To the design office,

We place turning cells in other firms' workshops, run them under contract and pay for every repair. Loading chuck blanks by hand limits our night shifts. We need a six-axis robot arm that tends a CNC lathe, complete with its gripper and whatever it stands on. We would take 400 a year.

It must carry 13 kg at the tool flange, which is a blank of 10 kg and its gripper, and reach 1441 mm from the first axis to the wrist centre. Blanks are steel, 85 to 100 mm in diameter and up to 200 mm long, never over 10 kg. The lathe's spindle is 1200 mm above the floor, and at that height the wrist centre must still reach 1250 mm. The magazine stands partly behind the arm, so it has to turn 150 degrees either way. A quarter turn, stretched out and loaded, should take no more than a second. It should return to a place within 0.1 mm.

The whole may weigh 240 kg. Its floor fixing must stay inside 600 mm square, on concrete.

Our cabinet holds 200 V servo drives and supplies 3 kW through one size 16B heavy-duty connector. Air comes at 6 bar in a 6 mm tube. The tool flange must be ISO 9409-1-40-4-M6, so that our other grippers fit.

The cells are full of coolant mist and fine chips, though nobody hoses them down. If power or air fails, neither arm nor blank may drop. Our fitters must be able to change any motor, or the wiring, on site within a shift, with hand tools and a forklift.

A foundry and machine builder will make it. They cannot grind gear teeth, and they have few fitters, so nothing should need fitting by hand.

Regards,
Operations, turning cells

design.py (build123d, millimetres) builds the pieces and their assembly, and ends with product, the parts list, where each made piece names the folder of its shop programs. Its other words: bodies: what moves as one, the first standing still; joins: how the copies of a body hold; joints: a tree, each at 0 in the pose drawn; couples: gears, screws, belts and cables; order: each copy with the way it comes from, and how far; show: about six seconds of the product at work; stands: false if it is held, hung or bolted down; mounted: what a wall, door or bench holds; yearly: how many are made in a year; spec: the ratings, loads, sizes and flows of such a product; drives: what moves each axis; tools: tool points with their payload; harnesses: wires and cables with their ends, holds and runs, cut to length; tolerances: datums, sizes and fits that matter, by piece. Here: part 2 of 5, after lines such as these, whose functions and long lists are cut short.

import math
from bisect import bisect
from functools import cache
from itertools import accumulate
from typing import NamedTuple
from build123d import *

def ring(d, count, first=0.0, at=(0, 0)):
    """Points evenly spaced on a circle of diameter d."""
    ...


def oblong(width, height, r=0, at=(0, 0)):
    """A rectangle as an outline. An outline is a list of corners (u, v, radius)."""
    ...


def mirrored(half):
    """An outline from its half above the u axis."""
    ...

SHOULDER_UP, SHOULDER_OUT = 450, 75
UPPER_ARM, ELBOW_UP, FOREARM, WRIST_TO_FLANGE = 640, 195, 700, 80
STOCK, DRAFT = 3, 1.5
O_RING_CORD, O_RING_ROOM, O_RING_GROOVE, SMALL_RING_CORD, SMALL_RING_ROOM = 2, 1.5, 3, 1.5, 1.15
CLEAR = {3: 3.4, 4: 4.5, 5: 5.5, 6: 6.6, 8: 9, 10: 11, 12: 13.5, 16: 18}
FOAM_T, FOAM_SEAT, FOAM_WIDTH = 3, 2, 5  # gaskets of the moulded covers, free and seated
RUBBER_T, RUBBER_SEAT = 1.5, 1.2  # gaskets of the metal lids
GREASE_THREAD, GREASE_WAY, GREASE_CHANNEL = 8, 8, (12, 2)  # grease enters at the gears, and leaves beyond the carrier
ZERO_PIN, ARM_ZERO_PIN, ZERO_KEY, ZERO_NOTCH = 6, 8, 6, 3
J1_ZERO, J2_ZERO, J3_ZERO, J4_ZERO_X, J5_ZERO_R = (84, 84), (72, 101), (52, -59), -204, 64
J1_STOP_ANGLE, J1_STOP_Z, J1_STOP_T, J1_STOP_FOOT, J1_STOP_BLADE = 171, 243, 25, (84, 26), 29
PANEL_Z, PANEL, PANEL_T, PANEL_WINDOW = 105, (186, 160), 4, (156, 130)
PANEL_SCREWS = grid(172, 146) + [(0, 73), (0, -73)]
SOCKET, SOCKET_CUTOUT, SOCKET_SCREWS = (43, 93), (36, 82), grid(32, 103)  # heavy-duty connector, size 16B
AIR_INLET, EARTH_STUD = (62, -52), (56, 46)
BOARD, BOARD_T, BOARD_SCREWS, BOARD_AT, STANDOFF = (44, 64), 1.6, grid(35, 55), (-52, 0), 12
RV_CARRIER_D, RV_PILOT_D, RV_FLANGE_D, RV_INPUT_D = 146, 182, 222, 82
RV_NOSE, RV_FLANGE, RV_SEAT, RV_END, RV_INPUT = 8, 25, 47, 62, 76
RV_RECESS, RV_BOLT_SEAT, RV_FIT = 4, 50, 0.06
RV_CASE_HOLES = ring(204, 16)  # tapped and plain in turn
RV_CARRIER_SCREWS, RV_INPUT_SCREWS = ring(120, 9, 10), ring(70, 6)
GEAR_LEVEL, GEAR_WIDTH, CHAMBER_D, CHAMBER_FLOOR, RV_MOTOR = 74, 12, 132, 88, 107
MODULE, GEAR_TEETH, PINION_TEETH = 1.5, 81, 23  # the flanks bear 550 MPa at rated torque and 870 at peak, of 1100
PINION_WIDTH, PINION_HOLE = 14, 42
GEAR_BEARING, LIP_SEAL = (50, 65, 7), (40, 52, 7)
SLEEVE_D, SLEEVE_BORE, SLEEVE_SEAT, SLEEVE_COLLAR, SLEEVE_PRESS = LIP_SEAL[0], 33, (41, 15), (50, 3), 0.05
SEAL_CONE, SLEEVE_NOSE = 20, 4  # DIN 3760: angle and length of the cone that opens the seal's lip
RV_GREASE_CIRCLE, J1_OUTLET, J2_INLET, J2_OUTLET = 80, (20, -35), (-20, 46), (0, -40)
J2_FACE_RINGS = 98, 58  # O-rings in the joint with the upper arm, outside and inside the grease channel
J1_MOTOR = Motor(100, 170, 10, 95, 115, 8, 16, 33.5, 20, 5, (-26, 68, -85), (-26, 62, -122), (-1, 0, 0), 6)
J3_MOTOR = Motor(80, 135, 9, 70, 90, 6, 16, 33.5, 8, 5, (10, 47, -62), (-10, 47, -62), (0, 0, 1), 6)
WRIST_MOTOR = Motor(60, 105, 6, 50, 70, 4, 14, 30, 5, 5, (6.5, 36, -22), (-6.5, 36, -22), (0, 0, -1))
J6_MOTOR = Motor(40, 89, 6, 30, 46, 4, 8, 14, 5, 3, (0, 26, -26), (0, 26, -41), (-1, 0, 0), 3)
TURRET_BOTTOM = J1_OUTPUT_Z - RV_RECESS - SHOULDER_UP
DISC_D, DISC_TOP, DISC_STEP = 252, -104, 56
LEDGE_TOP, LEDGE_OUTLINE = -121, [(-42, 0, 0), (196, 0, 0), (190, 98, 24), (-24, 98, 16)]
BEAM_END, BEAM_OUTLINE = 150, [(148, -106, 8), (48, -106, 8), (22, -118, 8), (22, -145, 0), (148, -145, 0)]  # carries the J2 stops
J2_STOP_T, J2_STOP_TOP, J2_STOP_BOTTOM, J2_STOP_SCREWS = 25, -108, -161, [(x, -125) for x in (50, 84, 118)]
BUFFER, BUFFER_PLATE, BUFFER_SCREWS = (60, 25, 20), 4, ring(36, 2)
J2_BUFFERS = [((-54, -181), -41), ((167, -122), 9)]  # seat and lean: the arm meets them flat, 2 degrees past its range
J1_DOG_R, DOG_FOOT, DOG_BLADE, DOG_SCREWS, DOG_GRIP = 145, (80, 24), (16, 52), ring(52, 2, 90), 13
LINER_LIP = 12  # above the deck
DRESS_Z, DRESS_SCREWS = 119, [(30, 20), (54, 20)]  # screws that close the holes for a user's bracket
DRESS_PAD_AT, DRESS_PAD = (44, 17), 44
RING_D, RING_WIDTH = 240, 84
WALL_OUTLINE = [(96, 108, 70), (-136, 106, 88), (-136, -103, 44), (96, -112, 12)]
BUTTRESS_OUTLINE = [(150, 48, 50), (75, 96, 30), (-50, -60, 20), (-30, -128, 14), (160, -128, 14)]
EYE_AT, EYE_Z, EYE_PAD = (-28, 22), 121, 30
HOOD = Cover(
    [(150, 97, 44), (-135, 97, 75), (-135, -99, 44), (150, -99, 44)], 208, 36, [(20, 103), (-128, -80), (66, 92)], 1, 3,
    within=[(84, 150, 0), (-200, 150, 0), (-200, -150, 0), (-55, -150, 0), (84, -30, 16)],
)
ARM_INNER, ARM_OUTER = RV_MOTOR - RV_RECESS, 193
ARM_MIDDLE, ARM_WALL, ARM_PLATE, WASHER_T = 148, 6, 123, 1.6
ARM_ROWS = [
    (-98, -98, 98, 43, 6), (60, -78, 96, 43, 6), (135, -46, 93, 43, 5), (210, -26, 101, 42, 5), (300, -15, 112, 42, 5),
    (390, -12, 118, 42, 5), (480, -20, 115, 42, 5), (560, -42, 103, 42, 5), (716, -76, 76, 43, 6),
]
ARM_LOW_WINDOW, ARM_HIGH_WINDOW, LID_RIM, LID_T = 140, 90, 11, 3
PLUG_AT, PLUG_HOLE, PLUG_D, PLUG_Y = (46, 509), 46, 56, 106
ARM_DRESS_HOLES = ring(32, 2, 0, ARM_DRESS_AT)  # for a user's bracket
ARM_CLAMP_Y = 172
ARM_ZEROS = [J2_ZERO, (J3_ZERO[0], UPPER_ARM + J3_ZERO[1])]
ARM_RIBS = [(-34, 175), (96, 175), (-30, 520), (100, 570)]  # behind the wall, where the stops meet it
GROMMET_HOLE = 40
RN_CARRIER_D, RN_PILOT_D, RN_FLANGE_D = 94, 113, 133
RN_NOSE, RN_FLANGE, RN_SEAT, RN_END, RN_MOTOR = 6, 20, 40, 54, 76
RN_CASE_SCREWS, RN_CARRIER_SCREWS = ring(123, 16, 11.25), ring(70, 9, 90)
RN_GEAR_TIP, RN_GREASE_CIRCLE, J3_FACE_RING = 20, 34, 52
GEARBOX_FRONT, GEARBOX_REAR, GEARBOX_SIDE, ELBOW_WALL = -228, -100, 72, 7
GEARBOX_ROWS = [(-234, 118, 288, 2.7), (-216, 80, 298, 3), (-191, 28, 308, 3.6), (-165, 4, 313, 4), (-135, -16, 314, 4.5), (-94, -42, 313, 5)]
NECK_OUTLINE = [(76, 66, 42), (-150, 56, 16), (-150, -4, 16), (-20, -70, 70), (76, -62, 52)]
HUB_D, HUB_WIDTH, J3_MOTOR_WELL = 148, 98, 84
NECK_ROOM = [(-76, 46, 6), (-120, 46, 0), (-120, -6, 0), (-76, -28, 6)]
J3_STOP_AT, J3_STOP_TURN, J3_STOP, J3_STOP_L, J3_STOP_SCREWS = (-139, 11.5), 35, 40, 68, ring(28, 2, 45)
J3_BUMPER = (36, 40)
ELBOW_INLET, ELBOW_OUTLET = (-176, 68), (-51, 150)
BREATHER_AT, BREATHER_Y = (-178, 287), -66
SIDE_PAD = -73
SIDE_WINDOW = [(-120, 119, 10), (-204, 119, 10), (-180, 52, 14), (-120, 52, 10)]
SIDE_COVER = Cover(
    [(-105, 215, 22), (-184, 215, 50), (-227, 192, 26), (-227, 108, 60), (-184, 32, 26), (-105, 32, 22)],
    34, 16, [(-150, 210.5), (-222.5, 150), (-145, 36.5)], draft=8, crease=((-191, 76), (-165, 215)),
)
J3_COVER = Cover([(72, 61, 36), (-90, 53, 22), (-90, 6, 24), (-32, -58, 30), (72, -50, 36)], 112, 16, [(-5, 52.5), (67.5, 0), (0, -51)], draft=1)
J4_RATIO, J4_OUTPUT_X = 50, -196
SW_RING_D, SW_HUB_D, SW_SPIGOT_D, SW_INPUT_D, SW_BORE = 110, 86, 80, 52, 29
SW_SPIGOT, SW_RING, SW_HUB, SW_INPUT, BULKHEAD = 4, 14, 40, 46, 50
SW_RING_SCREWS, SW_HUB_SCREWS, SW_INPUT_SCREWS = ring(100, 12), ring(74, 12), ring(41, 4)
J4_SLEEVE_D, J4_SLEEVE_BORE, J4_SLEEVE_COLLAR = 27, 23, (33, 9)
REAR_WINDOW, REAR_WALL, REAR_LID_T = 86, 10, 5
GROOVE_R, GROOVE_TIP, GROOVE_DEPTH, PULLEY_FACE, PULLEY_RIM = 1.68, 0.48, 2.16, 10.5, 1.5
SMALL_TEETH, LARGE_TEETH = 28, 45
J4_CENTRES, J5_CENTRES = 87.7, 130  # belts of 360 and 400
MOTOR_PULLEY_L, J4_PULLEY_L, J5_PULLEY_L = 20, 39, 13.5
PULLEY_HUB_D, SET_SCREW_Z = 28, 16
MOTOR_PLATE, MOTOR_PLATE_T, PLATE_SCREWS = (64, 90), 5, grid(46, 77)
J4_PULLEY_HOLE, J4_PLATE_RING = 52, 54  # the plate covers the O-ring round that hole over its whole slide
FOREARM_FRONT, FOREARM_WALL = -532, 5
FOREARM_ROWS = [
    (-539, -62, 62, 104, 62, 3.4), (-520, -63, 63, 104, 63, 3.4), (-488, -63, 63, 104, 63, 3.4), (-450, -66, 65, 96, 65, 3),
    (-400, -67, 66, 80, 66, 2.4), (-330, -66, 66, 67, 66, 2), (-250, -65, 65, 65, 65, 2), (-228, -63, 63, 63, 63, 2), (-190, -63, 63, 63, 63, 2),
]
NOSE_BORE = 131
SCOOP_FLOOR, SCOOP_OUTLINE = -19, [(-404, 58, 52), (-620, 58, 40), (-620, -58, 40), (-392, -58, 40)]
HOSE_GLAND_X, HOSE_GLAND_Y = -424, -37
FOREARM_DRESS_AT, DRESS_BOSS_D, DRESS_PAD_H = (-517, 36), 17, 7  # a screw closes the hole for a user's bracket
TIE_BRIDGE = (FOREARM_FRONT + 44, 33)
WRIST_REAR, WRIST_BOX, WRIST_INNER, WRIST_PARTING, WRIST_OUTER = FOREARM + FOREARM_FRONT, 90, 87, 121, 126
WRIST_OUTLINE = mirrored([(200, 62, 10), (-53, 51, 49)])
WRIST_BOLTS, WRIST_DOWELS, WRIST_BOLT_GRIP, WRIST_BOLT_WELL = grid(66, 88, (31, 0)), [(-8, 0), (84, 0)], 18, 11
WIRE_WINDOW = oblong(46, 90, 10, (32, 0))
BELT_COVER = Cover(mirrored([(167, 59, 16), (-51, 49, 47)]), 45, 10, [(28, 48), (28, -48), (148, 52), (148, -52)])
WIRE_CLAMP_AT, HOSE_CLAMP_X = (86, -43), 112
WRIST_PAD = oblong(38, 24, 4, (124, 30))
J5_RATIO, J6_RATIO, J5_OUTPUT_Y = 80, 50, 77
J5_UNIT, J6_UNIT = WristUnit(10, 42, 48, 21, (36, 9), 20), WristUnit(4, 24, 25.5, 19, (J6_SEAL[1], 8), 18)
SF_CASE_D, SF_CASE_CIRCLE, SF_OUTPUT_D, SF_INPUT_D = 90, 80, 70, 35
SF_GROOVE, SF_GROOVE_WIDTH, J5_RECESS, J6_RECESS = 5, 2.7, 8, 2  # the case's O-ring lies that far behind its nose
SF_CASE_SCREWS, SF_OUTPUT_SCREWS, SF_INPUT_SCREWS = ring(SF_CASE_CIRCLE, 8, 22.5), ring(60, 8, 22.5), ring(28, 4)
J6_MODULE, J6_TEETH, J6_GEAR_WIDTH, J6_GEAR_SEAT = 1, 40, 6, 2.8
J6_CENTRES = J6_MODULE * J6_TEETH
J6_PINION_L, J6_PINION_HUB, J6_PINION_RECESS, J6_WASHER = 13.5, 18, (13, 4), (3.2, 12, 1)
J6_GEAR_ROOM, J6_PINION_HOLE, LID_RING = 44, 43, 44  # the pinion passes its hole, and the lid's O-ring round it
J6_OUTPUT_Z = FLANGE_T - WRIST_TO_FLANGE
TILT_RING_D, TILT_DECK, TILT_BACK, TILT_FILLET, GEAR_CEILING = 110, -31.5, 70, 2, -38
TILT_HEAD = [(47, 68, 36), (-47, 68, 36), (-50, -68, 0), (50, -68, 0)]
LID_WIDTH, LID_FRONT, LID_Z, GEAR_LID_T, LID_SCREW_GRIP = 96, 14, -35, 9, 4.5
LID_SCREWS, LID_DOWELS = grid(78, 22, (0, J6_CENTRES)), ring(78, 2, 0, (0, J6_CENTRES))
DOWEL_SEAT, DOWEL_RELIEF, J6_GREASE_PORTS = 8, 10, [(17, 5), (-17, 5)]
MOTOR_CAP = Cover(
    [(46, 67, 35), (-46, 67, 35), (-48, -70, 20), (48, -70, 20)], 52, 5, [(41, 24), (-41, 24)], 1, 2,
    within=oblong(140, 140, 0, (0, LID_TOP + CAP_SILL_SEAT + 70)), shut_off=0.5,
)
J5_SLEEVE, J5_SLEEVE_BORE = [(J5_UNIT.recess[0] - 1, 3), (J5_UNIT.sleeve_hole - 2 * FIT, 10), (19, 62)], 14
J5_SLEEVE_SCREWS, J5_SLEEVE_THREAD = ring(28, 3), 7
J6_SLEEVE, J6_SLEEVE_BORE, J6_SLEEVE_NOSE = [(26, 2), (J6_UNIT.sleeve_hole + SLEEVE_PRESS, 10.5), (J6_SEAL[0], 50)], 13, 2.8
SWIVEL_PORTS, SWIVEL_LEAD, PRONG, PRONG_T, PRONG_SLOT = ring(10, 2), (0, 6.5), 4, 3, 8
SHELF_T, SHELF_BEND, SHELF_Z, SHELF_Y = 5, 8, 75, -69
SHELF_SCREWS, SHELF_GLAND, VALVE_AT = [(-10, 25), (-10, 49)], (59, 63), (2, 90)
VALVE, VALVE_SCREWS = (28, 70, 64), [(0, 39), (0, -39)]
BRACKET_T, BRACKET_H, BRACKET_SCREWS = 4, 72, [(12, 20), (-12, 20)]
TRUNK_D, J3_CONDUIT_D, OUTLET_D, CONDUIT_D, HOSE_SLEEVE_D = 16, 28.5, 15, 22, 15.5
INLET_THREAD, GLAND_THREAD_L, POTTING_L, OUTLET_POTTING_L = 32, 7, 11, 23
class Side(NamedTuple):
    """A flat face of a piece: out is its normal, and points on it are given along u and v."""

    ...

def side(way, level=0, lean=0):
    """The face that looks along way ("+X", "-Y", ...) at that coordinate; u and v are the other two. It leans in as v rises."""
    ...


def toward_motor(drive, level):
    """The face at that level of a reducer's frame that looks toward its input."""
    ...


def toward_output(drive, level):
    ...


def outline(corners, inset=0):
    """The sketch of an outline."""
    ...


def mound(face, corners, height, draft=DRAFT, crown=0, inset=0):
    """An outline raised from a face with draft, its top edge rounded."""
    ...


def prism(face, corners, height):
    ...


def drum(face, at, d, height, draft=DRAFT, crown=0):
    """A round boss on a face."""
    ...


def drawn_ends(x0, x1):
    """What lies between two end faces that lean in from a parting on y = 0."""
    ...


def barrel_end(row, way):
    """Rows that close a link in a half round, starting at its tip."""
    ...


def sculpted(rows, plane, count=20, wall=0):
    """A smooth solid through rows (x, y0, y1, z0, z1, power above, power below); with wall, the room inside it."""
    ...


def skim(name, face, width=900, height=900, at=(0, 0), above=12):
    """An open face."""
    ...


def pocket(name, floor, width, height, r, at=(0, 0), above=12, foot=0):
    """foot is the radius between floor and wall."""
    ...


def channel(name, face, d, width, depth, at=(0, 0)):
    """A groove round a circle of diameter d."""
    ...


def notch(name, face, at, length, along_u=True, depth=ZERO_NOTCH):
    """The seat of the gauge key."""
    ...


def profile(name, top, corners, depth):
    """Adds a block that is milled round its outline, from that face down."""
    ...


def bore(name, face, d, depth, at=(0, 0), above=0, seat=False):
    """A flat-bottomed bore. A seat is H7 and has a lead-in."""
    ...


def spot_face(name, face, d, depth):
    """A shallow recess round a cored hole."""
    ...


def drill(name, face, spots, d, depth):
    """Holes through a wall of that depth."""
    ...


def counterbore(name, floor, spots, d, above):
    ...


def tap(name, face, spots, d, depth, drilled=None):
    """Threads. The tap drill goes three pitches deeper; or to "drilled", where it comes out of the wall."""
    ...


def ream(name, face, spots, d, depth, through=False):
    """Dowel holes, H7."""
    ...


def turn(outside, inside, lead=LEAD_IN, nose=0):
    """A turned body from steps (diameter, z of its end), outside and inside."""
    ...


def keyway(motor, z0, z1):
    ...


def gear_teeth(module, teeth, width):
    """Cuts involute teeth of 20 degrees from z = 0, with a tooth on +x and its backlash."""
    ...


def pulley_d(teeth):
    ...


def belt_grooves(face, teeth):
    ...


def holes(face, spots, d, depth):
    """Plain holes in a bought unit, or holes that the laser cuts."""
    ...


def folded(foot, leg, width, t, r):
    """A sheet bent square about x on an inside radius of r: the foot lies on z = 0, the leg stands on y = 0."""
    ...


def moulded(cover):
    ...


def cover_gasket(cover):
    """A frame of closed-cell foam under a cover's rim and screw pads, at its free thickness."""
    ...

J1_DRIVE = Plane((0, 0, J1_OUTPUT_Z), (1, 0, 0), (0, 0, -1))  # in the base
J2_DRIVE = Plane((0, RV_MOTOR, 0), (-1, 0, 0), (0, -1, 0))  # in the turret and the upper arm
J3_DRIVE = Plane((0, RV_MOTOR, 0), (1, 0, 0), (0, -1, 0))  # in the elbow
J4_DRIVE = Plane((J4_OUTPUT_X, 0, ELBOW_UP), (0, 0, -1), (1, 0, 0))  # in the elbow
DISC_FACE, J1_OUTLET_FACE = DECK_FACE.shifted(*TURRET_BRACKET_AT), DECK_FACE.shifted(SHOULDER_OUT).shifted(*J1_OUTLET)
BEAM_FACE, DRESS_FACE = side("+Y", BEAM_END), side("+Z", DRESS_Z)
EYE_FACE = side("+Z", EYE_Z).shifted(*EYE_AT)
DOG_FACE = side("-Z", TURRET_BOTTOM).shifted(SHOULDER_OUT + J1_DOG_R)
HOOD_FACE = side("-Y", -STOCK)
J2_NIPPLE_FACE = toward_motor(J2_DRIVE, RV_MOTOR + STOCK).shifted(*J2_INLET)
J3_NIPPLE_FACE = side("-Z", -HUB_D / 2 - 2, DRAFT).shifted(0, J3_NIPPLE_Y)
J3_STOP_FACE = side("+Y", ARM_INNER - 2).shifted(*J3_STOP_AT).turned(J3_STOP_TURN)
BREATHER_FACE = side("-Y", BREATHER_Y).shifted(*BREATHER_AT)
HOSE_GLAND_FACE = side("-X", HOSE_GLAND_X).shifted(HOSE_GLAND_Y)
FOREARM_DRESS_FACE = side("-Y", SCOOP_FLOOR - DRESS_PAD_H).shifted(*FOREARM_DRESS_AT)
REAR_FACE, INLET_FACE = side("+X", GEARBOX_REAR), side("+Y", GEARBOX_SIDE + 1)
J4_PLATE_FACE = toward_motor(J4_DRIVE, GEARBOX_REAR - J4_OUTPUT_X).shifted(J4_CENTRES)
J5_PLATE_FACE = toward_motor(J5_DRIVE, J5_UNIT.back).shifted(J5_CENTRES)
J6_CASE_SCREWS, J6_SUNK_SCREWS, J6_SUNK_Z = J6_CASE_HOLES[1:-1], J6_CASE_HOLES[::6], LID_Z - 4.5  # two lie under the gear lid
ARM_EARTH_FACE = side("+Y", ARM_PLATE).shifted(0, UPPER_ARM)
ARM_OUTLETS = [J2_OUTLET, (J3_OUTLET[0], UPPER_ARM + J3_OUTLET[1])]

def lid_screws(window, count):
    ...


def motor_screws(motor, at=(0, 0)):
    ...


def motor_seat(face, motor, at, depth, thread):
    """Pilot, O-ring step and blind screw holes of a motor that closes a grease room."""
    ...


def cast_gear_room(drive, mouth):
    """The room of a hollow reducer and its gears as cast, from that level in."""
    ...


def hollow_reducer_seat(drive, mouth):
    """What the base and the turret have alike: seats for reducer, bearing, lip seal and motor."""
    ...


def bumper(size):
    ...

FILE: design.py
def make_connector_gasket():
    with BuildPart() as gasket:
        with BuildSketch():
            RectangleRounded(*PANEL, 7)
            RectangleRounded(*PANEL_WINDOW, 8, mode=Mode.SUBTRACT)
        extrude(amount=RUBBER_T)
        holes(side("+Z", RUBBER_T), PANEL_SCREWS, CLEAR[5], RUBBER_T)
    return gasket.part


def make_connector_plate():
    top = side("+Z", PANEL_T)
    with BuildPart() as plate:
        with BuildSketch():
            RectangleRounded(*PANEL, 7)
            RectangleRounded(*SOCKET_CUTOUT, 2, mode=Mode.SUBTRACT)
        extrude(amount=PANEL_T)
        holes(top, PANEL_SCREWS, CLEAR[5], PANEL_T)
        holes(top, [AIR_INLET], 12.5, PANEL_T)
        drill("board screws", top.shifted(*BOARD_AT), BOARD_SCREWS, CLEAR[3], PANEL_T)
        tap("socket screws", top, SOCKET_SCREWS, 4, PANEL_T, PANEL_T)
        tap("earth stud", top, [EARTH_STUD], 4, PANEL_T, PANEL_T)
    return plate.part


def make_battery_board():
    with BuildPart() as board:
        extrude(outline(oblong(*BOARD)), BOARD_T)
        holes(side("+Z", BOARD_T), BOARD_SCREWS, 3.2, BOARD_T)
    return board.part


BRACKET_WIDTH, BRACKET_ROOT = 40, 2 * BRACKET_T
BRACKET_FOOT = [(v, u, r) for u, v, r in mirrored([(BRACKET_ROOT, 20, 0), (29, 20, 4)])]
BRACKET_LEG = [(v, u, r) for u, v, r in mirrored([(BRACKET_ROOT, 20, 0), (20, 20, 3), (32, 7, 3), (BRACKET_H - 12, 7, 2),
                                                  (BRACKET_H - 12, 26, 3), (BRACKET_H, 26, 3)])]


def make_harness_bracket():
    """The harness is tied along its stem, or along its cross bar."""
    with BuildPart() as bracket:
        folded(BRACKET_FOOT, BRACKET_LEG, BRACKET_WIDTH, BRACKET_T, BRACKET_T)
        holes(side("+Z", BRACKET_T), BRACKET_SCREWS, CLEAR[5], BRACKET_T)
    return bracket.part


@cache
def turret_skin():
    wall, under = side("+Y"), side("+Z", TURRET_BOTTOM - 10)
    fall = math.tan(math.radians(DRAFT))
    low = TURRET_BOTTOM - 2 * STOCK
    tail, half = SHOULDER_OUT + J1_DOG_R + J1_STOP_T / 2 + 1, DOG_FOOT[0] / 2 + 2
    section = [(0, low), (170, low + 170 * fall), (170, LEDGE_TOP - 170 * fall), (DISC_STEP, LEDGE_TOP - DISC_STEP * fall),
               (DISC_STEP - 4, DISC_TOP - (DISC_STEP - 4) * fall), (0, DISC_TOP), (-170, DISC_TOP - 170 * fall), (-170, low + 170 * fall)]
    with BuildPart() as skin:
        add(drum(under, (SHOULDER_OUT, 0), DISC_D, DISC_TOP - TURRET_BOTTOM + 11, 0, 14))
        add(prism(under, LEDGE_OUTLINE, LEDGE_TOP - TURRET_BOTTOM + 11))
        add(prism(under, [(170, half + 8, 0), (tail, half, 6), (tail + half * fall, 0, 0), (tail, -half, 6), (170, -half - 8, 0)], 50))
        add(prism(side("+X", -100), [(*p, 0) for p in section], 400), mode=Mode.INTERSECT)
        add(mound(wall, BEAM_OUTLINE, BEAM_END + STOCK))
        add(mound(wall, BUTTRESS_OUTLINE, DISC_STEP - 6, crown=10))
        add(mound(wall, WALL_OUTLINE, 28, crown=8))
        add(drum(wall, (0, 0), RING_D, RING_WIDTH, 1, 2))
        add(mound(wall, oblong(146, 100, 3, (39, LEDGE_TOP + 42)), RING_WIDTH - 4))
        add(mound(wall, oblong(EYE_PAD, 32, 4.5, (EYE_AT[0], EYE_Z + STOCK - 16)), 2 * EYE_AT[1], crown=3))
        add([drum(wall, at, 18, 22, crown=4) for at in HOOD.screws])
        add(mound(wall, oblong(DRESS_PAD, 28, 4, (DRESS_PAD_AT[0], DRESS_Z + STOCK - 14)), 2 * DRESS_PAD_AT[1], crown=3))
        add(drum(wall, J2_ZERO, 22, ARM_INNER - 5))
        near = skin.faces().filter_by(Plane.XZ).filter_by_position(Axis.Y, -0.01, 0.01)
        extrude(near, STOCK, dir=(0, -1, 0))
        add(cast_gear_room(J2_DRIVE, RV_MOTOR - RING_WIDTH), mode=Mode.SUBTRACT)
    return skin.part


def make_turret():
    under = side("-Z", TURRET_BOTTOM).shifted(SHOULDER_OUT)
    with BuildPart() as turret:
        add(turret_skin())
        skim("underside", under)
        bore("carrier pilot", under, RV_CARRIER_D, RV_RECESS, seat=True)
        bore("cable way", under._replace(u=under.v, v=under.u), SLEEVE_D, 80)
        tap("carrier bolts", under.shifted(depth=RV_RECESS)._replace(v=J1_DRIVE.y_dir), RV_CARRIER_SCREWS, 10, 18)
        channel("grease channel", under.shifted(depth=RV_RECESS), RV_GREASE_CIRCLE, *GREASE_CHANNEL)
        tap("J1 grease outlet", J1_OUTLET_FACE, [(0, 0)], GREASE_THREAD, 12, DISC_TOP - TURRET_BOTTOM - RV_RECESS)
        tap("J1 dog", DOG_FACE, DOG_SCREWS, 10, 20)
        ream("J1 zero hole", under, [J1_ZERO], ZERO_PIN, LEDGE_TOP - TURRET_BOTTOM, through=True)
        hollow_reducer_seat(J2_DRIVE, RV_MOTOR - RING_WIDTH)
        tap("case screws", toward_output(J2_DRIVE, RV_SEAT), RV_CASE_HOLES[1::2], 10, 16)
        tap("hood screws", HOOD_FACE, HOOD.screws, 4, 11)
        tap("bracket screws", DISC_FACE, BRACKET_SCREWS, 5, 11)
        tap("J2 grease inlet", J2_NIPPLE_FACE, [(0, 0)], GREASE_THREAD, 10, RV_MOTOR - CHAMBER_FLOOR + 2 * STOCK)
        ream("J2 zero hole", side("+Y", ARM_INNER - 5), [J2_ZERO], ARM_ZERO_PIN, 14)
        skim("stop plate face", BEAM_FACE)
        tap("stop plate screws", BEAM_FACE, J2_STOP_SCREWS, 12, 23)
        pocket("dress pad", DRESS_FACE, DRESS_PAD + 6, 2 * DRESS_PAD_AT[1] + 18, 11, DRESS_PAD_AT)
        tap("dress screws", DRESS_FACE, DRESS_SCREWS, 6, 12)
        pocket("eye bolt seat", EYE_FACE, EYE_PAD + 6, 2 * EYE_AT[1] + 18, 11)
        tap("eye bolt", EYE_FACE, [(0, 0)], 10, 19.5)
    return turret.part


def buffer_seat(at, lean):
    """On the edge of the J2 stop plate."""
    out = Vector(math.sin(math.radians(lean)), math.cos(math.radians(lean)))
    return Side(Vector(*at, J2_STOP_T / 2), out, Vector(out.Y, -out.X), Vector(0, 0, 1))


BUFFER_SEATS = [buffer_seat(*buffer) for buffer in J2_BUFFERS]


def make_j2_stop_plate():
    """Drawn flat about J2. It stands on edge under the upper arm, with a buffer at each end."""
    (front, rear), half = BUFFER_SEATS, BUFFER[0] / 2 + 3
    crest = (J2_STOP_TOP - front.origin.Y) / front.u.Y
    toe, tip, top, dip, heel = [(p.X, p.Y) for p in (front.point(-half, 0, 26), front.point(-half), front.point(crest), rear.point(-half), rear.point(half))]
    with BuildPart() as plate:
        extrude(outline([(*toe, 8), (*tip, 3), (*top, 12), (dip[0], J2_STOP_TOP, 3), (*dip, 2), (*heel, 3),
                         (heel[0], J2_STOP_BOTTOM, 12), (10, J2_STOP_BOTTOM, 12)]), J2_STOP_T)
        drill("screws", side("+Z", J2_STOP_T), J2_STOP_SCREWS, CLEAR[12], J2_STOP_T)
        for k, seat in enumerate(BUFFER_SEATS, 1):
            tap(f"buffer {k}", seat, BUFFER_SCREWS, 6, 10)
    return plate.part


def make_cable_liner():
    """Keeps the harness off the turret's edge, and what lies on the deck out of the J1 bore."""
    length = DISC_TOP + LINER_LIP - TURRET_BOTTOM - RV_RECESS
    with BuildPart() as liner:
        turn([(SLEEVE_D + 0.1, length)], [(SLEEVE_BORE, length)], 1)
    return liner.part


def make_shoulder_hood():
    return moulded(HOOD)


def make_centre_gear():
    hub = CHAMBER_FLOOR - GEAR_LEVEL
    with BuildPart() as gear:
        turn([(MODULE * (GEAR_TEETH + 2), GEAR_WIDTH), (GEAR_BEARING[0] + 4, hub), (GEAR_BEARING[0] + 0.01, hub + GEAR_BEARING[2])],
             [(RV_INPUT_D, RV_INPUT - GEAR_LEVEL), (SLEEVE_D + 3, hub + GEAR_BEARING[2])])
        drill("screws", side("+Z", GEAR_WIDTH), RV_INPUT_SCREWS, CLEAR[5], GEAR_WIDTH)
        counterbore("screw heads", side("+Z", GEAR_WIDTH - 5.5), RV_INPUT_SCREWS, 9.5, 5.5)
        gear_teeth(MODULE, GEAR_TEETH, GEAR_WIDTH)
    return gear.part


def make_pinion():
    with BuildPart() as pinion:
        turn([(MODULE * (PINION_TEETH + 2), PINION_WIDTH)], [(J1_MOTOR.shaft, PINION_WIDTH)])
        keyway(J1_MOTOR, 0, PINION_WIDTH)
        gear_teeth(MODULE, PINION_TEETH, PINION_WIDTH)
    return pinion.part


def make_cable_sleeve():
    """Pressed into the carrier; the lip seal runs on its far end."""
    with BuildPart() as sleeve:
        turn([SLEEVE_COLLAR, (SLEEVE_SEAT[0] + SLEEVE_PRESS, SLEEVE_SEAT[1]), (SLEEVE_D, RV_MOTOR)], [(SLEEVE_BORE, RV_MOTOR)], nose=SLEEVE_NOSE)
    return sleeve.part


# ---------------------------------------------------------------- Upper arm

ARM_PLANE = Plane((0, ARM_MIDDLE, 0), (0, 0, 1), (0, 1, 0))
ARM_HUBS = [((0, 0), ARM_LOW_WINDOW), ((0, UPPER_ARM), ARM_HIGH_WINDOW)]


def arm_body(wall):
    first, *rows, last = [(u, front + wall, rear - wall, wall - half, half - wall, n, n) for u, front, rear, half, n in ARM_ROWS]
    low, high = barrel_end((first[0] + wall, *first[1:]), 1), barrel_end((last[0] - wall, *last[1:]), -1)
    return sculpted(low + rows + high[::-1], ARM_PLANE, 40)


@cache
def upper_arm_skin():
    with BuildPart() as skin:
        add(arm_body(0))
        for at, window in ARM_HUBS:
            add(drum(side("-Y", ARM_MIDDLE), at, window + 2 * LID_RIM + 8, ARM_MIDDLE - ARM_INNER + STOCK, 3))
            add(drum(side("+Y", ARM_MIDDLE), at, window + 2 * LID_RIM + 8, ARM_OUTER - ARM_MIDDLE + STOCK, 3))
        pad = [mound(side(half, ARM_MIDDLE), oblong(30, 8, 2, (0, ARM_ROWS[0][0] + 1)), 16) for half in ("+Y", "-Y")]  # for the gate
        add(pad[0] + pad[1])
        add(drum(side("-Y", PLUG_Y + 4), PLUG_AT, PLUG_D + 8, 5, 20))
    return skin.part


@cache
def upper_arm_room():
    with BuildPart() as room:
        add(arm_body(ARM_WALL))
        for at, window in ARM_HUBS:
            add(drum(side("+Y", ARM_INNER), at, window + 26, ARM_PLATE + STOCK - ARM_INNER, 10), mode=Mode.SUBTRACT)
            add(drum(side("-Y", ARM_OUTER), at, window + 28, 18, 10), mode=Mode.SUBTRACT)
            add(drum(side("+Y", ARM_MIDDLE), at, window - 2 * STOCK, ARM_OUTER + STOCK - ARM_MIDDLE, 0))
        add(drum(side("-Y", ARM_OUTER), PLUG_AT, 26, ARM_OUTER - ARM_CLAMP_Y + 2, 8), mode=Mode.SUBTRACT)
        add([drum(side("+Y", ARM_INNER), at, 30, ARM_OUTER - ARM_INNER, 0) for at in ARM_RIBS], mode=Mode.SUBTRACT)
        add([drum(side("+Y", ARM_INNER), at, 20, ARM_OUTER - ARM_INNER, 0) for at in ARM_ZEROS], mode=Mode.SUBTRACT)
        add([drum(side("+Y", PLUG_Y), at, 18, 16, 10) for at in ARM_DRESS_HOLES], mode=Mode.SUBTRACT)
        add(drum(side("-Y", ARM_MIDDLE), PLUG_AT, PLUG_HOLE - 2 * STOCK, ARM_MIDDLE - PLUG_Y + 1, 0))
    return room.part


def make_upper_arm():
    inner, outer = side("-Y", ARM_INNER), side("+Y", ARM_OUTER)
    with BuildPart() as arm:
        add(upper_arm_skin())
        add(upper_arm_room(), mode=Mode.SUBTRACT)
        ream("zero holes", inner, ARM_ZEROS, ARM_ZERO_PIN, ARM_OUTER - ARM_INNER, through=True)
        for (at, window), joint, carrier, count in zip(ARM_HUBS, ("J2", "J3"), (RV_CARRIER_D, RN_CARRIER_D), (6, 4)):
            bore(f"{joint} hub face", inner, window + 2 * LID_RIM + 8, 0, at, above=STOCK)
            bore(f"{joint} carrier pilot", inner, carrier, RV_RECESS, at, seat=True)
            bore(f"{joint} lid face", outer, window + 2 * LID_RIM + 8, 0, at, above=STOCK)
            bore(f"{joint} window and bolt face", outer, window, ARM_OUTER - ARM_PLATE, at)
            tap(f"{joint} lid screws", outer.shifted(*at), lid_screws(window, count), 4, 9)
        floor = inner.shifted(depth=RV_RECESS)
        bore("cable way", floor, SLEEVE_D, ARM_PLATE + STOCK + 1 - RV_MOTOR)
        channel("J2 grease channel", floor, RV_GREASE_CIRCLE, *GREASE_CHANNEL)
        channel("J3 grease channel", floor, RN_GREASE_CIRCLE, *GREASE_CHANNEL, (0, UPPER_ARM))
        for name, d, (at, _) in zip(("J2 outer", "J2 inner", "J3"), (*J2_FACE_RINGS, J3_FACE_RING), ARM_HUBS[:1] + ARM_HUBS):
            channel(f"{name} O-ring groove", floor, d + O_RING_CORD, O_RING_GROOVE, O_RING_ROOM, at)
        tap("grease outlets", side("+Y", ARM_PLATE), ARM_OUTLETS, GREASE_THREAD, ARM_PLATE - RV_MOTOR, ARM_PLATE - RV_MOTOR)
        drill("J2 carrier screws", toward_motor(J2_DRIVE, 0), RV_CARRIER_SCREWS, CLEAR[10], ARM_PLATE + STOCK - RV_MOTOR)
        drill("J3 carrier screws", floor.shifted(0, UPPER_ARM), RN_CARRIER_SCREWS, CLEAR[8], ARM_PLATE + STOCK - RV_MOTOR)
        pocket("gate pad", side("-Y", ARM_MIDDLE + 17), 56, 24, 11, (0, ARM_ROWS[0][0] - 12.5), 34)
        bore("plug hole", side("-Y", PLUG_Y - 1), PLUG_HOLE, 12, PLUG_AT)
        bore("clamp seat", side("-Y", ARM_CLAMP_Y), 28, 0, PLUG_AT, above=3)
        tap("clamp screw", side("-Y", ARM_CLAMP_Y), [PLUG_AT], 6, 10.5)
        tap("dress holes", side("-Y", PLUG_Y - 0.2), ARM_DRESS_HOLES, 6, 9)
        tap("earth screw", ARM_EARTH_FACE, [(0, 0)], 4, 9)
    return arm.part


def round_lid(window, count, t):
    with BuildPart(mode=Mode.PRIVATE) as lid:
        with BuildSketch():
            Circle(window / 2 + LID_RIM)
            with Locations(*lid_screws(window, count)):
                Circle(CLEAR[4] / 2, mode=Mode.SUBTRACT)
        extrude(amount=t)
    return lid.part


def make_shoulder_lid():
    return round_lid(ARM_LOW_WINDOW, 6, LID_T)


def make_elbow_lid():
    """One of two halves, which close round the harness and its slit grommet, with sealant in their seam."""
    with BuildPart() as lid:
        add(round_lid(ARM_HIGH_WINDOW, 4, LID_T))
        holes(side("+Z", LID_T), [(0, 0)], GROMMET_HOLE, LID_T)
        split(bisect_by=Plane.XZ, keep=Keep.BOTTOM)
    return lid.part


def lid_gasket(window, count):
    with BuildPart() as gasket:
        add(round_lid(window, count, RUBBER_T))
        holes(side("+Z", RUBBER_T), [(0, 0)], window, RUBBER_T)
    return gasket.part


def make_shoulder_lid_gasket():
    return lid_gasket(ARM_LOW_WINDOW, 6)


def make_elbow_lid_gasket():
    return lid_gasket(ARM_HIGH_WINDOW, 4)


# ---------------------------------------------------------------- Elbow

def gearbox_body(wall):
    return sculpted([(x, low, high, -GEARBOX_SIDE, GEARBOX_SIDE, n, n) for x, low, high, n in GEARBOX_ROWS], Plane.XZ, 14, wall)


@cache
def elbow_housing_skin():
    far, near, nipple_pad = side("+Y"), side("-Y"), oblong(22, 12, 3, (0, 4 - HUB_D / 2))
    with BuildPart() as skin:
        add(gearbox_body(0))
        add(drawn_ends(GEARBOX_FRONT - 4.5, GEARBOX_REAR + 4.5), mode=Mode.INTERSECT)
        add(mound(far, NECK_OUTLINE, 60, crown=12))
        add(drum(far, (0, 0), HUB_D, HUB_WIDTH, 1, 1.5) + drum(far, J3_ZERO, 22, HUB_WIDTH) + mound(far, nipple_pad, 52))
        add(mound(near, NECK_OUTLINE, STOCK) + drum(near, (0, 0), HUB_D, STOCK) + drum(near, J3_ZERO, 22, STOCK) + mound(near, nipple_pad, STOCK))
        add(mound(near, SIDE_COVER.outline, STOCK - SIDE_PAD, 1, inset=-2))
        add(mound(J3_STOP_FACE.shifted(depth=ARM_INNER - 2), oblong(J3_STOP + 8, J3_STOP + 8, 5), ARM_INNER - 2 + STOCK))
        add(drum(near, BREATHER_AT, 22, -BREATHER_Y, crown=1.5))
        add(drum(far, ELBOW_INLET, 52, GEARBOX_SIDE + 1, 2))
        add(drum(side("-Y", HUB_WIDTH), (0, 0), RN_PILOT_D - 2 * STOCK, HUB_WIDTH - RV_MOTOR + RN_END - STOCK, 2, 3), mode=Mode.SUBTRACT)
    return skin.part


@cache
def elbow_housing_room():
    bulkhead, rear = J4_OUTPUT_X + BULKHEAD + STOCK, GEARBOX_REAR - REAR_WALL
    low, high = ELBOW_UP - GEARBOX_SIDE - 1, ELBOW_UP + GEARBOX_SIDE + 1
    bays = [(rear, -20, 0), (rear, 320, 0), (-196, 320, 0), (-196, high, 6), (bulkhead, high, 6), (bulkhead, low, 6), (-208, low, 6), (-208, -20, 0)]
    nose = side("+X", GEARBOX_FRONT - 8)
    with BuildPart() as room:
        add(gearbox_body(ELBOW_WALL))
        add(prism(side("+Y", -100), bays, 200), mode=Mode.INTERSECT)
        add(prism(side("-Y", -20), SIDE_WINDOW, 60))
        add(drum(nose, (0, ELBOW_UP), NOSE_BORE - 2 * STOCK, J4_OUTPUT_X - GEARBOX_FRONT + 7, 0))
        add(drum(nose, (0, ELBOW_UP), SW_RING_D - 2, J4_OUTPUT_X + SW_HUB - GEARBOX_FRONT - 1, 0))
        add(drum(nose, (0, ELBOW_UP), SW_INPUT_D + 3, 100, 0))
        add(drum(side("+X", rear - 4), (0, ELBOW_UP), REAR_WINDOW - 2 * STOCK, 24, 0))
        add(drum(side("+X", rear - 4), (0, ELBOW_UP - J4_CENTRES), J4_PULLEY_HOLE, 24, 0))
        well = J3_MOTOR_WELL / 2 - STOCK
        add(prism(side("+Y", -STOCK), mirrored([(well, well, 6), (-well, well, 6), (-well, 30, 2), (-59, 30, 8)]), RV_MOTOR - RN_MOTOR))
        add(prism(side("+X", rear - 10), oblong(21, 40, 8, (15.5, 6)), 70))  # way for the J3 motor's leads
        add(prism(side("+Y", 5), NECK_ROOM, 45))
    return room.part

def make_elbow_housing():
    seat, well, hub = toward_output(J3_DRIVE, RN_SEAT), toward_motor(J3_DRIVE, RN_MOTOR), side("-Y")
    nose, pad = side("-X", GEARBOX_FRONT).shifted(0, ELBOW_UP), side("-Y", SIDE_PAD)
    rear = REAR_FACE.shifted(0, ELBOW_UP)
    with BuildPart() as housing:
        add(elbow_housing_skin())
        add(elbow_housing_room(), mode=Mode.SUBTRACT)
        bore("J3 reducer face", seat, RN_FLANGE_D + 2, 0, above=32)
        bore("J3 reducer pilot", seat, RN_PILOT_D, RN_END + O_RING_ROOM - RN_SEAT, seat=True)
        tap("J3 case screws", seat, RN_CASE_SCREWS, 5, 11.5)
        bore("J3 stop seat", J3_STOP_FACE, 62, 0, above=STOCK)
        tap("J3 stop", J3_STOP_FACE, J3_STOP_SCREWS, 10, 25)
        ream("J3 zero hole", side("+Y", HUB_WIDTH), [J3_ZERO], ARM_ZERO_PIN, 14)
        ream("J4 zero hole", side("+Y", GEARBOX_SIDE), [(J4_ZERO_X, ELBOW_UP)], ZERO_PIN, 10, through=True)
        tap("inlet gland", INLET_FACE, [ELBOW_INLET], INLET_THREAD, 32, 32)
        skim("J3 cover face", hub, 180, 180, (-2, 0))
        pocket("J3 motor face", well, J3_MOTOR_WELL, J3_MOTOR_WELL, 9, above=RV_MOTOR - RN_MOTOR)
        motor_seat(well, J3_MOTOR, (0, 0), RN_MOTOR - RN_END + STOCK, 13)
        tap("J3 cover screws", hub, J3_COVER.screws, 4, 9)
        skim("side cover face", pad)
        tap("side cover screws", pad, SIDE_COVER.screws, 4, 8.5)
        tap("grease inlet", J3_NIPPLE_FACE, [(0, 0)], GREASE_THREAD, 10, 58)
        tap("breather", BREATHER_FACE, [(0, 0)], 8, 10, 26)
        skim("nose", nose)
        bore("forearm clearance", toward_output(J4_DRIVE, 2), NOSE_BORE, 0, above=36)
        bore("J4 ring clearance", toward_output(J4_DRIVE, SW_HUB - 6), SW_RING_D + 4, 0, above=34)
        bore("J4 hub pilot", toward_output(J4_DRIVE, SW_HUB - 6), SW_HUB_D, 6, seat=True)
        bore("J4 pulley clearance", toward_output(J4_DRIVE, SW_HUB), SW_INPUT_D + 9, BULKHEAD + STOCK + 1 - SW_HUB)
        skim("rear face", REAR_FACE, 200, 260, (0, 204))
        bore("rear window and screw face", rear, REAR_WINDOW, GEARBOX_REAR - J4_OUTPUT_X - BULKHEAD)
        drill("J4 hub screws", toward_motor(J4_DRIVE, BULKHEAD), SW_HUB_SCREWS, CLEAR[4], BULKHEAD - SW_HUB)
        tap("rear lid screws", rear, lid_screws(REAR_WINDOW, 4), 4, REAR_WALL, REAR_WALL)
        spot_face("J4 plate O-ring", J4_PLATE_FACE, J4_PLATE_RING + 2 * O_RING_CORD, O_RING_ROOM)
        tap("J4 plate screws", J4_PLATE_FACE, PLATE_SCREWS, 4, REAR_WALL, REAR_WALL)
        tap("shelf screws", REAR_FACE.shifted(SHELF_Y, SHELF_Z), [(-u, v) for u, v in SHELF_SCREWS], 5, REAR_WALL, REAR_WALL)
        tap("outlet gland", REAR_FACE, [ELBOW_OUTLET], 20, REAR_WALL, REAR_WALL)
    return housing.part


def make_j3_stop():
    with BuildPart() as stop:
        extrude(outline(oblong(J3_STOP, J3_STOP)), J3_STOP_L)
        drill("screws", side("+Z", J3_STOP_L), [(-u, v) for u, v in J3_STOP_SCREWS], CLEAR[10], J3_STOP_L)
    return stop.part


def make_j3_bumper():
    return bumper(J3_BUMPER)


def make_elbow_side_cover():
    return moulded(SIDE_COVER)


def make_side_cover_gasket():
    return cover_gasket(SIDE_COVER)


def make_elbow_motor_cover():
    return moulded(J3_COVER)


def make_motor_cover_gasket():
    return cover_gasket(J3_COVER)


def make_rear_lid_gasket():
    return lid_gasket(REAR_WINDOW, 4)


def make_rear_lid():
    with BuildPart() as lid:
        add(round_lid(REAR_WINDOW, 4, REAR_LID_T))
        tap("conduit gland", side("+Z", REAR_LID_T), [(0, 0)], 25, REAR_LID_T, REAR_LID_T)
    return lid.part


SHELF_WIDTH, SHELF_ROOT = 42, SHELF_BEND + SHELF_T
SHELF_DECK = [(21, SHELF_ROOT, 0), (21, 24, 4), (80, 44, 14), (80, 80, 14), (18, 136, 8), (-21, 136, 6), (-21, SHELF_ROOT, 0)]
SHELF_LEG = [(21, SHELF_ROOT, 0), (21, 32, 5), (0, 59, 5), (-21, 59, 5), (-21, SHELF_ROOT, 0)]


def make_valve_shelf():
    deck = side("+Z", SHELF_T)
    with BuildPart() as shelf:
        folded(SHELF_DECK, SHELF_LEG, SHELF_WIDTH, SHELF_T, SHELF_BEND)
        holes(side("+Y", SHELF_T), SHELF_SCREWS, CLEAR[5], SHELF_T)
        tap("conduit gland", deck, [SHELF_GLAND], 25, SHELF_T, SHELF_T)
        tap("valve screws", deck.shifted(*VALVE_AT), VALVE_SCREWS, 4, SHELF_T, SHELF_T)
    return shelf.part


# ---------------------------------------------------------------- Belt stages of J4 and J5

def make_motor_plate():
    """Its slots tension the belt; leads pass through the notches."""
    top = side("+Z", MOTOR_PLATE_T)
    with BuildPart() as plate:
        with BuildSketch():
            RectangleRounded(*MOTOR_PLATE, 6)
            with Locations(*PLATE_SCREWS):
                SlotCenterToCenter(3, CLEAR[4], mode=Mode.SUBTRACT)
            with Locations(*ring(MOTOR_PLATE[1], 2, 90)):
                RectangleRounded(24, 28, 5, mode=Mode.SUBTRACT)
        extrude(amount=MOTOR_PLATE_T)
        bore("motor pilot", top, WRIST_MOTOR.pilot, MOTOR_PLATE_T + 0.5, seat=True)
        bore("motor O-ring", top, WRIST_MOTOR.pilot + 4, SMALL_RING_ROOM)
        tap("motor screws", top, motor_screws(WRIST_MOTOR), 4, MOTOR_PLATE_T, MOTOR_PLATE_T)
    return plate.part


def make_motor_pulley():
    d = pulley_d(SMALL_TEETH)
    with BuildPart() as pulley:
        turn([(d, PULLEY_FACE), (round(d + 5.5), PULLEY_FACE + PULLEY_RIM), (PULLEY_HUB_D, MOTOR_PULLEY_L)],
             [(WRIST_MOTOR.shaft, MOTOR_PULLEY_L)], 0.3)
        belt_grooves(side("-Z"), SMALL_TEETH)
        keyway(WRIST_MOTOR, 0, MOTOR_PULLEY_L)
        tap("set screw", side("-X", -PULLEY_HUB_D / 2), [(0, SET_SCREW_Z)], 4, 8, 8)
    return pulley.part


def driven_pulley(teeth, length, hub, recess, hole):
    """Its rim lies on the other side of the belt from the motor pulley's."""
    d = pulley_d(teeth)
    turn([(hub, length - PULLEY_FACE - PULLEY_RIM), (round(d + 5.5), length - PULLEY_FACE), (d, length)], [recess, (hole, length)], 0.3)
    belt_grooves(side("+Z", length), teeth)


def make_j4_pulley():
    with BuildPart() as pulley:
        driven_pulley(LARGE_TEETH, J4_PULLEY_L, SW_INPUT_D + 6, (SW_INPUT_D, 2), SW_BORE)
        drill("screws", side("+Z", J4_PULLEY_L), SW_INPUT_SCREWS, CLEAR[4], J4_PULLEY_L - 2)
    return pulley.part


def make_j5_pulley():
    with BuildPart() as pulley:
        driven_pulley(SMALL_TEETH, J5_PULLEY_L, SF_INPUT_D + 6, (SF_INPUT_D, 1), J5_UNIT.bore)
        drill("screws", side("+Z", J5_PULLEY_L), SF_INPUT_SCREWS, CLEAR[3], J5_PULLEY_L - 1)
    return pulley.part


def make_j4_sleeve():
    length = GEARBOX_REAR - J4_OUTPUT_X + J4_SLEEVE_COLLAR[1] - 3
    with BuildPart() as sleeve:
        turn([(J4_SLEEVE_COLLAR[0] + 0.06, J4_SLEEVE_COLLAR[1]), (J4_SLEEVE_D, length)], [(J4_SLEEVE_BORE, length)])
    return sleeve.part


# ---------------------------------------------------------------- Forearm and wrist

def forearm_body(wall):
    return sculpted([(x, low, high, -far, near, 2, n) for x, low, high, far, near, n in FOREARM_ROWS], Plane.XZ, 24, wall)


def scoop(grown=0):
    """The trough in which the gripper's hoses leave the forearm."""
    return mound(side("+Y", SCOOP_FLOOR - 56), SCOOP_OUTLINE, 56 + grown, 8, 26 + grown, -grown)


@cache
def forearm_skin():
    with BuildPart() as skin:
        add(forearm_body(0))
        add(drawn_ends(FOREARM_FRONT - 5, J4_OUTPUT_X + 4.5), mode=Mode.INTERSECT)
        add(scoop(), mode=Mode.SUBTRACT)
        add(mound(side("-Y", SCOOP_FLOOR + 2), oblong(36, 34, 12, (HOSE_GLAND_X + 15, 0)), SCOOP_FLOOR + 18 - HOSE_GLAND_Y, crown=4))
        add(drum(FOREARM_DRESS_FACE.shifted(depth=DRESS_PAD_H + 2), (0, 0), DRESS_BOSS_D, DRESS_PAD_H + 2 + STOCK, 5, 1))
    return skin.part


@cache
def forearm_room():
    with BuildPart() as room:
        add(forearm_body(FOREARM_WALL))
        add(drawn_ends(FOREARM_FRONT + 20, J4_OUTPUT_X - 16), mode=Mode.INTERSECT)
        add(scoop(FOREARM_WALL + 2), mode=Mode.SUBTRACT)
        add(prism(side("+X", FOREARM_FRONT - 10), WIRE_WINDOW, 45))
        bridge = side("+Z", -11).shifted(*TIE_BRIDGE)  # the wrist's wires are tied to it
        add(prism(bridge, oblong(17, 150), 6), mode=Mode.SUBTRACT)
        add([prism(bridge, oblong(7, 14, 2, (0, y)), 6) for y in (-12, 12)])
        add(drum(side("-X", J4_OUTPUT_X + 10), (0, 0), J4_SLEEVE_BORE + 3, 40, 0))
    return room.part


def make_forearm():
    root, front = side("+X", J4_OUTPUT_X), side("-X", FOREARM_FRONT)
    with BuildPart() as forearm:
        add(forearm_skin())
        add(forearm_room(), mode=Mode.SUBTRACT)
        skim("root face", root)
        bore("J4 pilot", root, SW_SPIGOT_D, SW_SPIGOT + 0.3, seat=True)
        bore("sleeve seat", root.shifted(depth=SW_SPIGOT + 0.3), *J4_SLEEVE_COLLAR, seat=True)
        bore("cable way", root, J4_SLEEVE_BORE + 7, 19)
        tap("J4 ring screws", root, SW_RING_SCREWS, 4, 9)
        skim("wrist face", front)
        tap("wrist bolts", front, WRIST_BOLTS, 6, 14)
        ream("wrist dowels", front, WRIST_DOWELS, 4, 6)
        bore("gland seat", HOSE_GLAND_FACE, 34, 0, above=STOCK + 1)
        tap("hose gland", HOSE_GLAND_FACE, [(0, 0)], 20, 10, 32)
        bore("dress screw seat", FOREARM_DRESS_FACE, DRESS_BOSS_D, 0, above=STOCK + 1)
        tap("dress screw", FOREARM_DRESS_FACE, [(0, 0)], 6, 12)
        ream("zero hole", side("+Y", FOREARM_ROWS[-1][3]), [(J4_ZERO_X, 0)], ZERO_PIN, 6)
    return forearm.part


@cache
def wrist_housing_skin():
    near = side("-Y", WRIST_PARTING)
    with BuildPart() as skin:
        add(mound(side("+Y", WRIST_PARTING), WRIST_OUTLINE, WRIST_OUTER + STOCK - WRIST_PARTING))
        add(mound(near, WRIST_OUTLINE, WRIST_PARTING - WRIST_INNER, crown=4))
        add(mound(near, mirrored([(220, 62, 20), (WRIST_BOX, 56, 20)]), WRIST_PARTING - SCOOP_FLOOR, 1, 12))
        add(mound(side("-Y", SCOOP_FLOOR), WRIST_PAD, DRESS_PAD_H, 5, 1.5))
        add(Pos(0, WRIST_PARTING) * drawn_ends(-100, WRIST_REAR + 5.5), mode=Mode.INTERSECT)
    return skin.part


@cache
def wrist_housing_room():
    bay, mouth = WRIST_MOTOR.frame + 5, side("-Y", WRIST_OUTER + STOCK).shifted(J5_CENTRES)
    with BuildPart() as room:
        add(prism(mouth, oblong(bay, bay, 5), WRIST_OUTER + STOCK - SCOOP_FLOOR - 8))
        add(prism(mouth, oblong(30, MOTOR_PLATE[1] - 2, 6), 90))
        add(prism(side("+Y", 9), oblong(44, 99, 6, (J5_CENTRES - 4, 0)), 96))
        add(prism(mouth, oblong(40, 70, 8, (-59, 0)), WRIST_OUTER + STOCK - WRIST_INNER - 8))
        add(prism(side("+X", J5_CENTRES), WIRE_WINDOW, 50))
    return room.part


def make_wrist_housing():
    outer, rear = side("+Y", WRIST_OUTER), side("+X", WRIST_REAR)
    plate = WRIST_OUTER - J5_OUTPUT_Y - J5_UNIT.back
    with BuildPart() as housing:
        add(wrist_housing_skin())
        add(wrist_housing_room(), mode=Mode.SUBTRACT)
        skim("cover face", outer)
        pocket("motor plate seat", J5_PLATE_FACE, MOTOR_PLATE[0] + 4, MOTOR_PLATE[1] + 2, 6.5)
        bore("pulley clearance", outer, 52, plate + 1)
        drill("J5 case screws", outer, SF_CASE_SCREWS, CLEAR[4], plate + 1)
        tap("plate screws", J5_PLATE_FACE, PLATE_SCREWS, 4, 9)
        tap("cover and clamp screws", outer, BELT_COVER.screws + [WIRE_CLAMP_AT], 4, 10)
        bore("J5 reducer seat", side("-Y", WRIST_INNER), SF_CASE_D, J5_UNIT.back - J5_UNIT.nose, seat=True)
        notch("zero notch", side("-Y", WRIST_INNER), (J5_ZERO_R, 0), 16)
        tap("hose clamp screw", side("-Y", SCOOP_FLOOR), [(HOSE_CLAMP_X, -clamp_reach(HOSE_SLEEVE_D))], 4, 8, 8)
        skim("forearm face", rear)
        ream("dowels", rear, WRIST_DOWELS, 4, 6.5)
        drill("wrist bolts", rear, WRIST_BOLTS, CLEAR[6], WRIST_BOLT_GRIP + 3)
        counterbore("wrist bolt heads", rear.back(WRIST_BOLT_GRIP), WRIST_BOLTS, WRIST_BOLT_WELL, WRIST_REAR - WRIST_BOLT_GRIP - WRIST_BOX)
    return housing.part


def make_belt_cover():
    return moulded(BELT_COVER)


def make_belt_cover_gasket():
    return cover_gasket(BELT_COVER)


TILT_UNDERSIDE, TILT_OUTER = J6_OUTPUT_Z + J6_UNIT.nose, J5_OUTPUT_Y + J5_RECESS


@cache
def tilting_body_skin():
    bottom = side("+Z", TILT_UNDERSIDE - STOCK)
    deck = TILT_DECK + STOCK - bottom.origin.Z
    with BuildPart() as skin:
        add(mound(bottom, oblong(140, TILT_OUTER - TILT_BACK + 10, 0, (0, (TILT_BACK + TILT_OUTER) / 2)), 140, 1))
        add(prism(side("+Y", 40), TILT_HEAD, 60), mode=Mode.INTERSECT)
        add(drum(bottom, (0, 0), TILT_RING_D + 1, deck, 1))
        add(mound(bottom, oblong(97, TILT_BACK, 0, (0, TILT_BACK / 2)), deck, 1))
    return skin.part


def make_tilting_body():
    """The deck closes the J6 gear room. Reducer seat, sleeve seat and the lid's dowel holes are all cut from below."""
    under, deck, seat, back = side("-Z", TILT_UNDERSIDE), side("+Z", TILT_DECK), side("+Z", LID_Z), side("+Y", TILT_OUTER)
    case, plate, step = J6_OUTPUT_Z + J6_UNIT.back, TILT_OUTER - TILT_BACK, LID_FRONT - 0.5
    with BuildPart() as tilting:
        add(tilting_body_skin())
        skim("underside", under)
        bore("J6 reducer seat", under, SF_CASE_D, J6_UNIT.back - J6_UNIT.nose, seat=True)
        bore("gear room", side("-Z", case), J6_GEAR_ROOM, GEAR_CEILING - case)
        bore("sleeve seat", side("-Z", GEAR_CEILING), J6_UNIT.sleeve_hole, TILT_DECK + 1 - GEAR_CEILING, seat=True)
        for k, at in enumerate(LID_DOWELS, 1):
            bore(f"dowel relief {k}", under, DOWEL_RELIEF, LID_Z - DOWEL_SEAT - TILT_UNDERSIDE, at)
        ream("lid dowels", seat.back(DOWEL_SEAT), LID_DOWELS, 4, DOWEL_SEAT + 1)
        notch("J6 zero notch", under, (-TILT_RING_D / 2, 0), 12)
        skim("back", back)
        bore("J5 pilot", back, SF_OUTPUT_D, J5_RECESS, seat=True)
        bore("wire way", back, 46, plate + 1)
        notch("J5 zero notch", back, (0, J5_ZERO_R), 16, along_u=False, depth=J5_RECESS)
        drill("J5 output screws", back.shifted(depth=J5_RECESS), SF_OUTPUT_SCREWS, CLEAR[4], plate - J5_RECESS)
        tap("cap screws", back, MOTOR_CAP.screws, 4, plate, plate)
        pocket("lid seat and cap face", seat, 136, TILT_BACK - step, 11, (0, (TILT_BACK + step) / 2), 105, TILT_FILLET)
        pocket("deck", deck, 136, 90, 11, (0, step - 35))
        pocket("lid step", seat, 136, 30, 11, (0, step + 15))
        bore("lid O-ring", seat, LID_RING + 2 * O_RING_CORD, O_RING_ROOM, (0, J6_CENTRES))
        bore("pinion hole", seat, J6_PINION_HOLE, LID_Z + 0.5 - case, (0, J6_CENTRES))
        drill("J6 case screws", deck, J6_CASE_SCREWS, CLEAR[4], TILT_DECK + 0.5 - case)
        drill("sunk case screws", seat, J6_SUNK_SCREWS, CLEAR[4], LID_Z + 0.5 - case)
        counterbore("sunk case screw heads", side("+Z", J6_SUNK_Z), J6_SUNK_SCREWS, 7.5, LID_Z - J6_SUNK_Z)
        tap("lid screws", seat, LID_SCREWS, 4, 9)
        tap("grease ports", deck, J6_GREASE_PORTS, 5, TILT_DECK - GEAR_CEILING, TILT_DECK - GEAR_CEILING)
    return tilting.part


def make_gear_lid():
    """It carries the J6 motor in blind threads, and lifts off with motor and pinion past the heads of the J5 output screws."""
    top, axis, half, rear, ear = side("+Z", GEAR_LID_T), (0, J6_CENTRES), LID_WIDTH / 2, TILT_BACK - 4.3, TILT_BACK - FOAM_SEAT
    edge = [(LID_FRONT, half, 1), (ear, half, 1), (ear, half - 10, 1), (rear, half - 16, 6.5)]  # its ears reach the cap's gasket
    with BuildPart() as lid:
        profile("outline", top, [(x, y, r) for y, x, r in mirrored(edge)], GEAR_LID_T)
        skim("underside", top.back(GEAR_LID_T))
        bore("motor pilot", top, J6_MOTOR.pilot, GEAR_LID_T + 0.5, axis, seat=True)
        bore("motor O-ring", top, J6_MOTOR.pilot + 4, SMALL_RING_ROOM, axis)
        ream("dowels", top, LID_DOWELS, 4, GEAR_LID_T + 1)
        drill("screws", top, LID_SCREWS, CLEAR[4], GEAR_LID_T)
        counterbore("screw heads", side("+Z", LID_SCREW_GRIP), LID_SCREWS, 7.5, GEAR_LID_T - LID_SCREW_GRIP)
        tap("motor screws", top, motor_screws(J6_MOTOR, axis), 4, 5.1)
    return lid.part


def make_motor_cap():
    return moulded(MOTOR_CAP)


def make_motor_cap_gasket():
    """Its ends reach down behind the gear lid."""
    with BuildPart() as gasket:
        add(cover_gasket(MOTOR_CAP))
        split(bisect_by=Plane.XZ.offset(-LID_Z - 1), keep=Keep.BOTTOM)
    return gasket.part


def make_motor_cap_sill():
    """Foam on the gear lid, under the cap's open edge."""
    front, rear = TILT_BACK - FOAM_SEAT - MOTOR_CAP.height - 1.5, TILT_BACK - FOAM_T
    with BuildPart() as sill:
        with BuildSketch():
            with Locations((0, rear)):
                Rectangle(LID_WIDTH, rear - front, align=(Align.CENTER, Align.MAX))
                Rectangle(LID_WIDTH - 2 * FOAM_WIDTH, rear - front - FOAM_WIDTH, align=(Align.CENTER, Align.MAX), mode=Mode.SUBTRACT)
        extrude(amount=FOAM_T)
    return sill.part


def make_j6_gear():
    with BuildPart() as gear:
        turn([(J6_MODULE * (J6_TEETH + 2), J6_GEAR_WIDTH)], [(SF_INPUT_D, 1), (J6_UNIT.bore, J6_GEAR_WIDTH)], 0.3)
        drill("screws", side("+Z", J6_GEAR_WIDTH), SF_INPUT_SCREWS, CLEAR[3], J6_GEAR_WIDTH - 1)
        counterbore("screw heads", side("+Z", J6_GEAR_SEAT), SF_INPUT_SCREWS, 6, J6_GEAR_WIDTH - J6_GEAR_SEAT)
        gear_teeth(J6_MODULE, J6_TEETH, J6_GEAR_WIDTH)
    return gear.part


def make_j6_pinion():
    """The washer and the screw that draw it against the shaft's shoulder lie in its recess."""
    with BuildPart() as pinion:
        turn([(J6_MODULE * (J6_TEETH + 2), J6_GEAR_WIDTH), (J6_PINION_HUB, J6_PINION_L)], [J6_PINION_RECESS, (J6_MOTOR.shaft, J6_PINION_L)], 0.3)
        keyway(J6_MOTOR, 0, J6_PINION_L)
        gear_teeth(J6_MODULE, J6_TEETH, J6_GEAR_WIDTH)
    return pinion.part


def make_j5_sleeve():
    """Keeps the wires off the wave generator. Its pilot slides in and its flange is screwed on, so no press loads the reducer's bearing."""
    (_, flange), _, (_, length) = J5_SLEEVE
    with BuildPart() as sleeve:
        turn(J5_SLEEVE, [(J5_SLEEVE_BORE, length)])
        drill("screws", side("-Z"), J5_SLEEVE_SCREWS, CLEAR[3], flange)
    return sleeve.part


def make_j6_sleeve():
    """The inner wall of the gear room: the lip seal runs on it, and its slot holds the rotary union's stem still."""
    d, length = J6_SLEEVE[-1]
    with BuildPart() as sleeve:
        turn(J6_SLEEVE, [(J6_SLEEVE_BORE, length)], nose=J6_SLEEVE_NOSE)
        pocket("slot", side("+Z", length - PRONG_SLOT), PRONG + 0.1, d + 6, 2, above=PRONG_SLOT)
    return sleeve.part
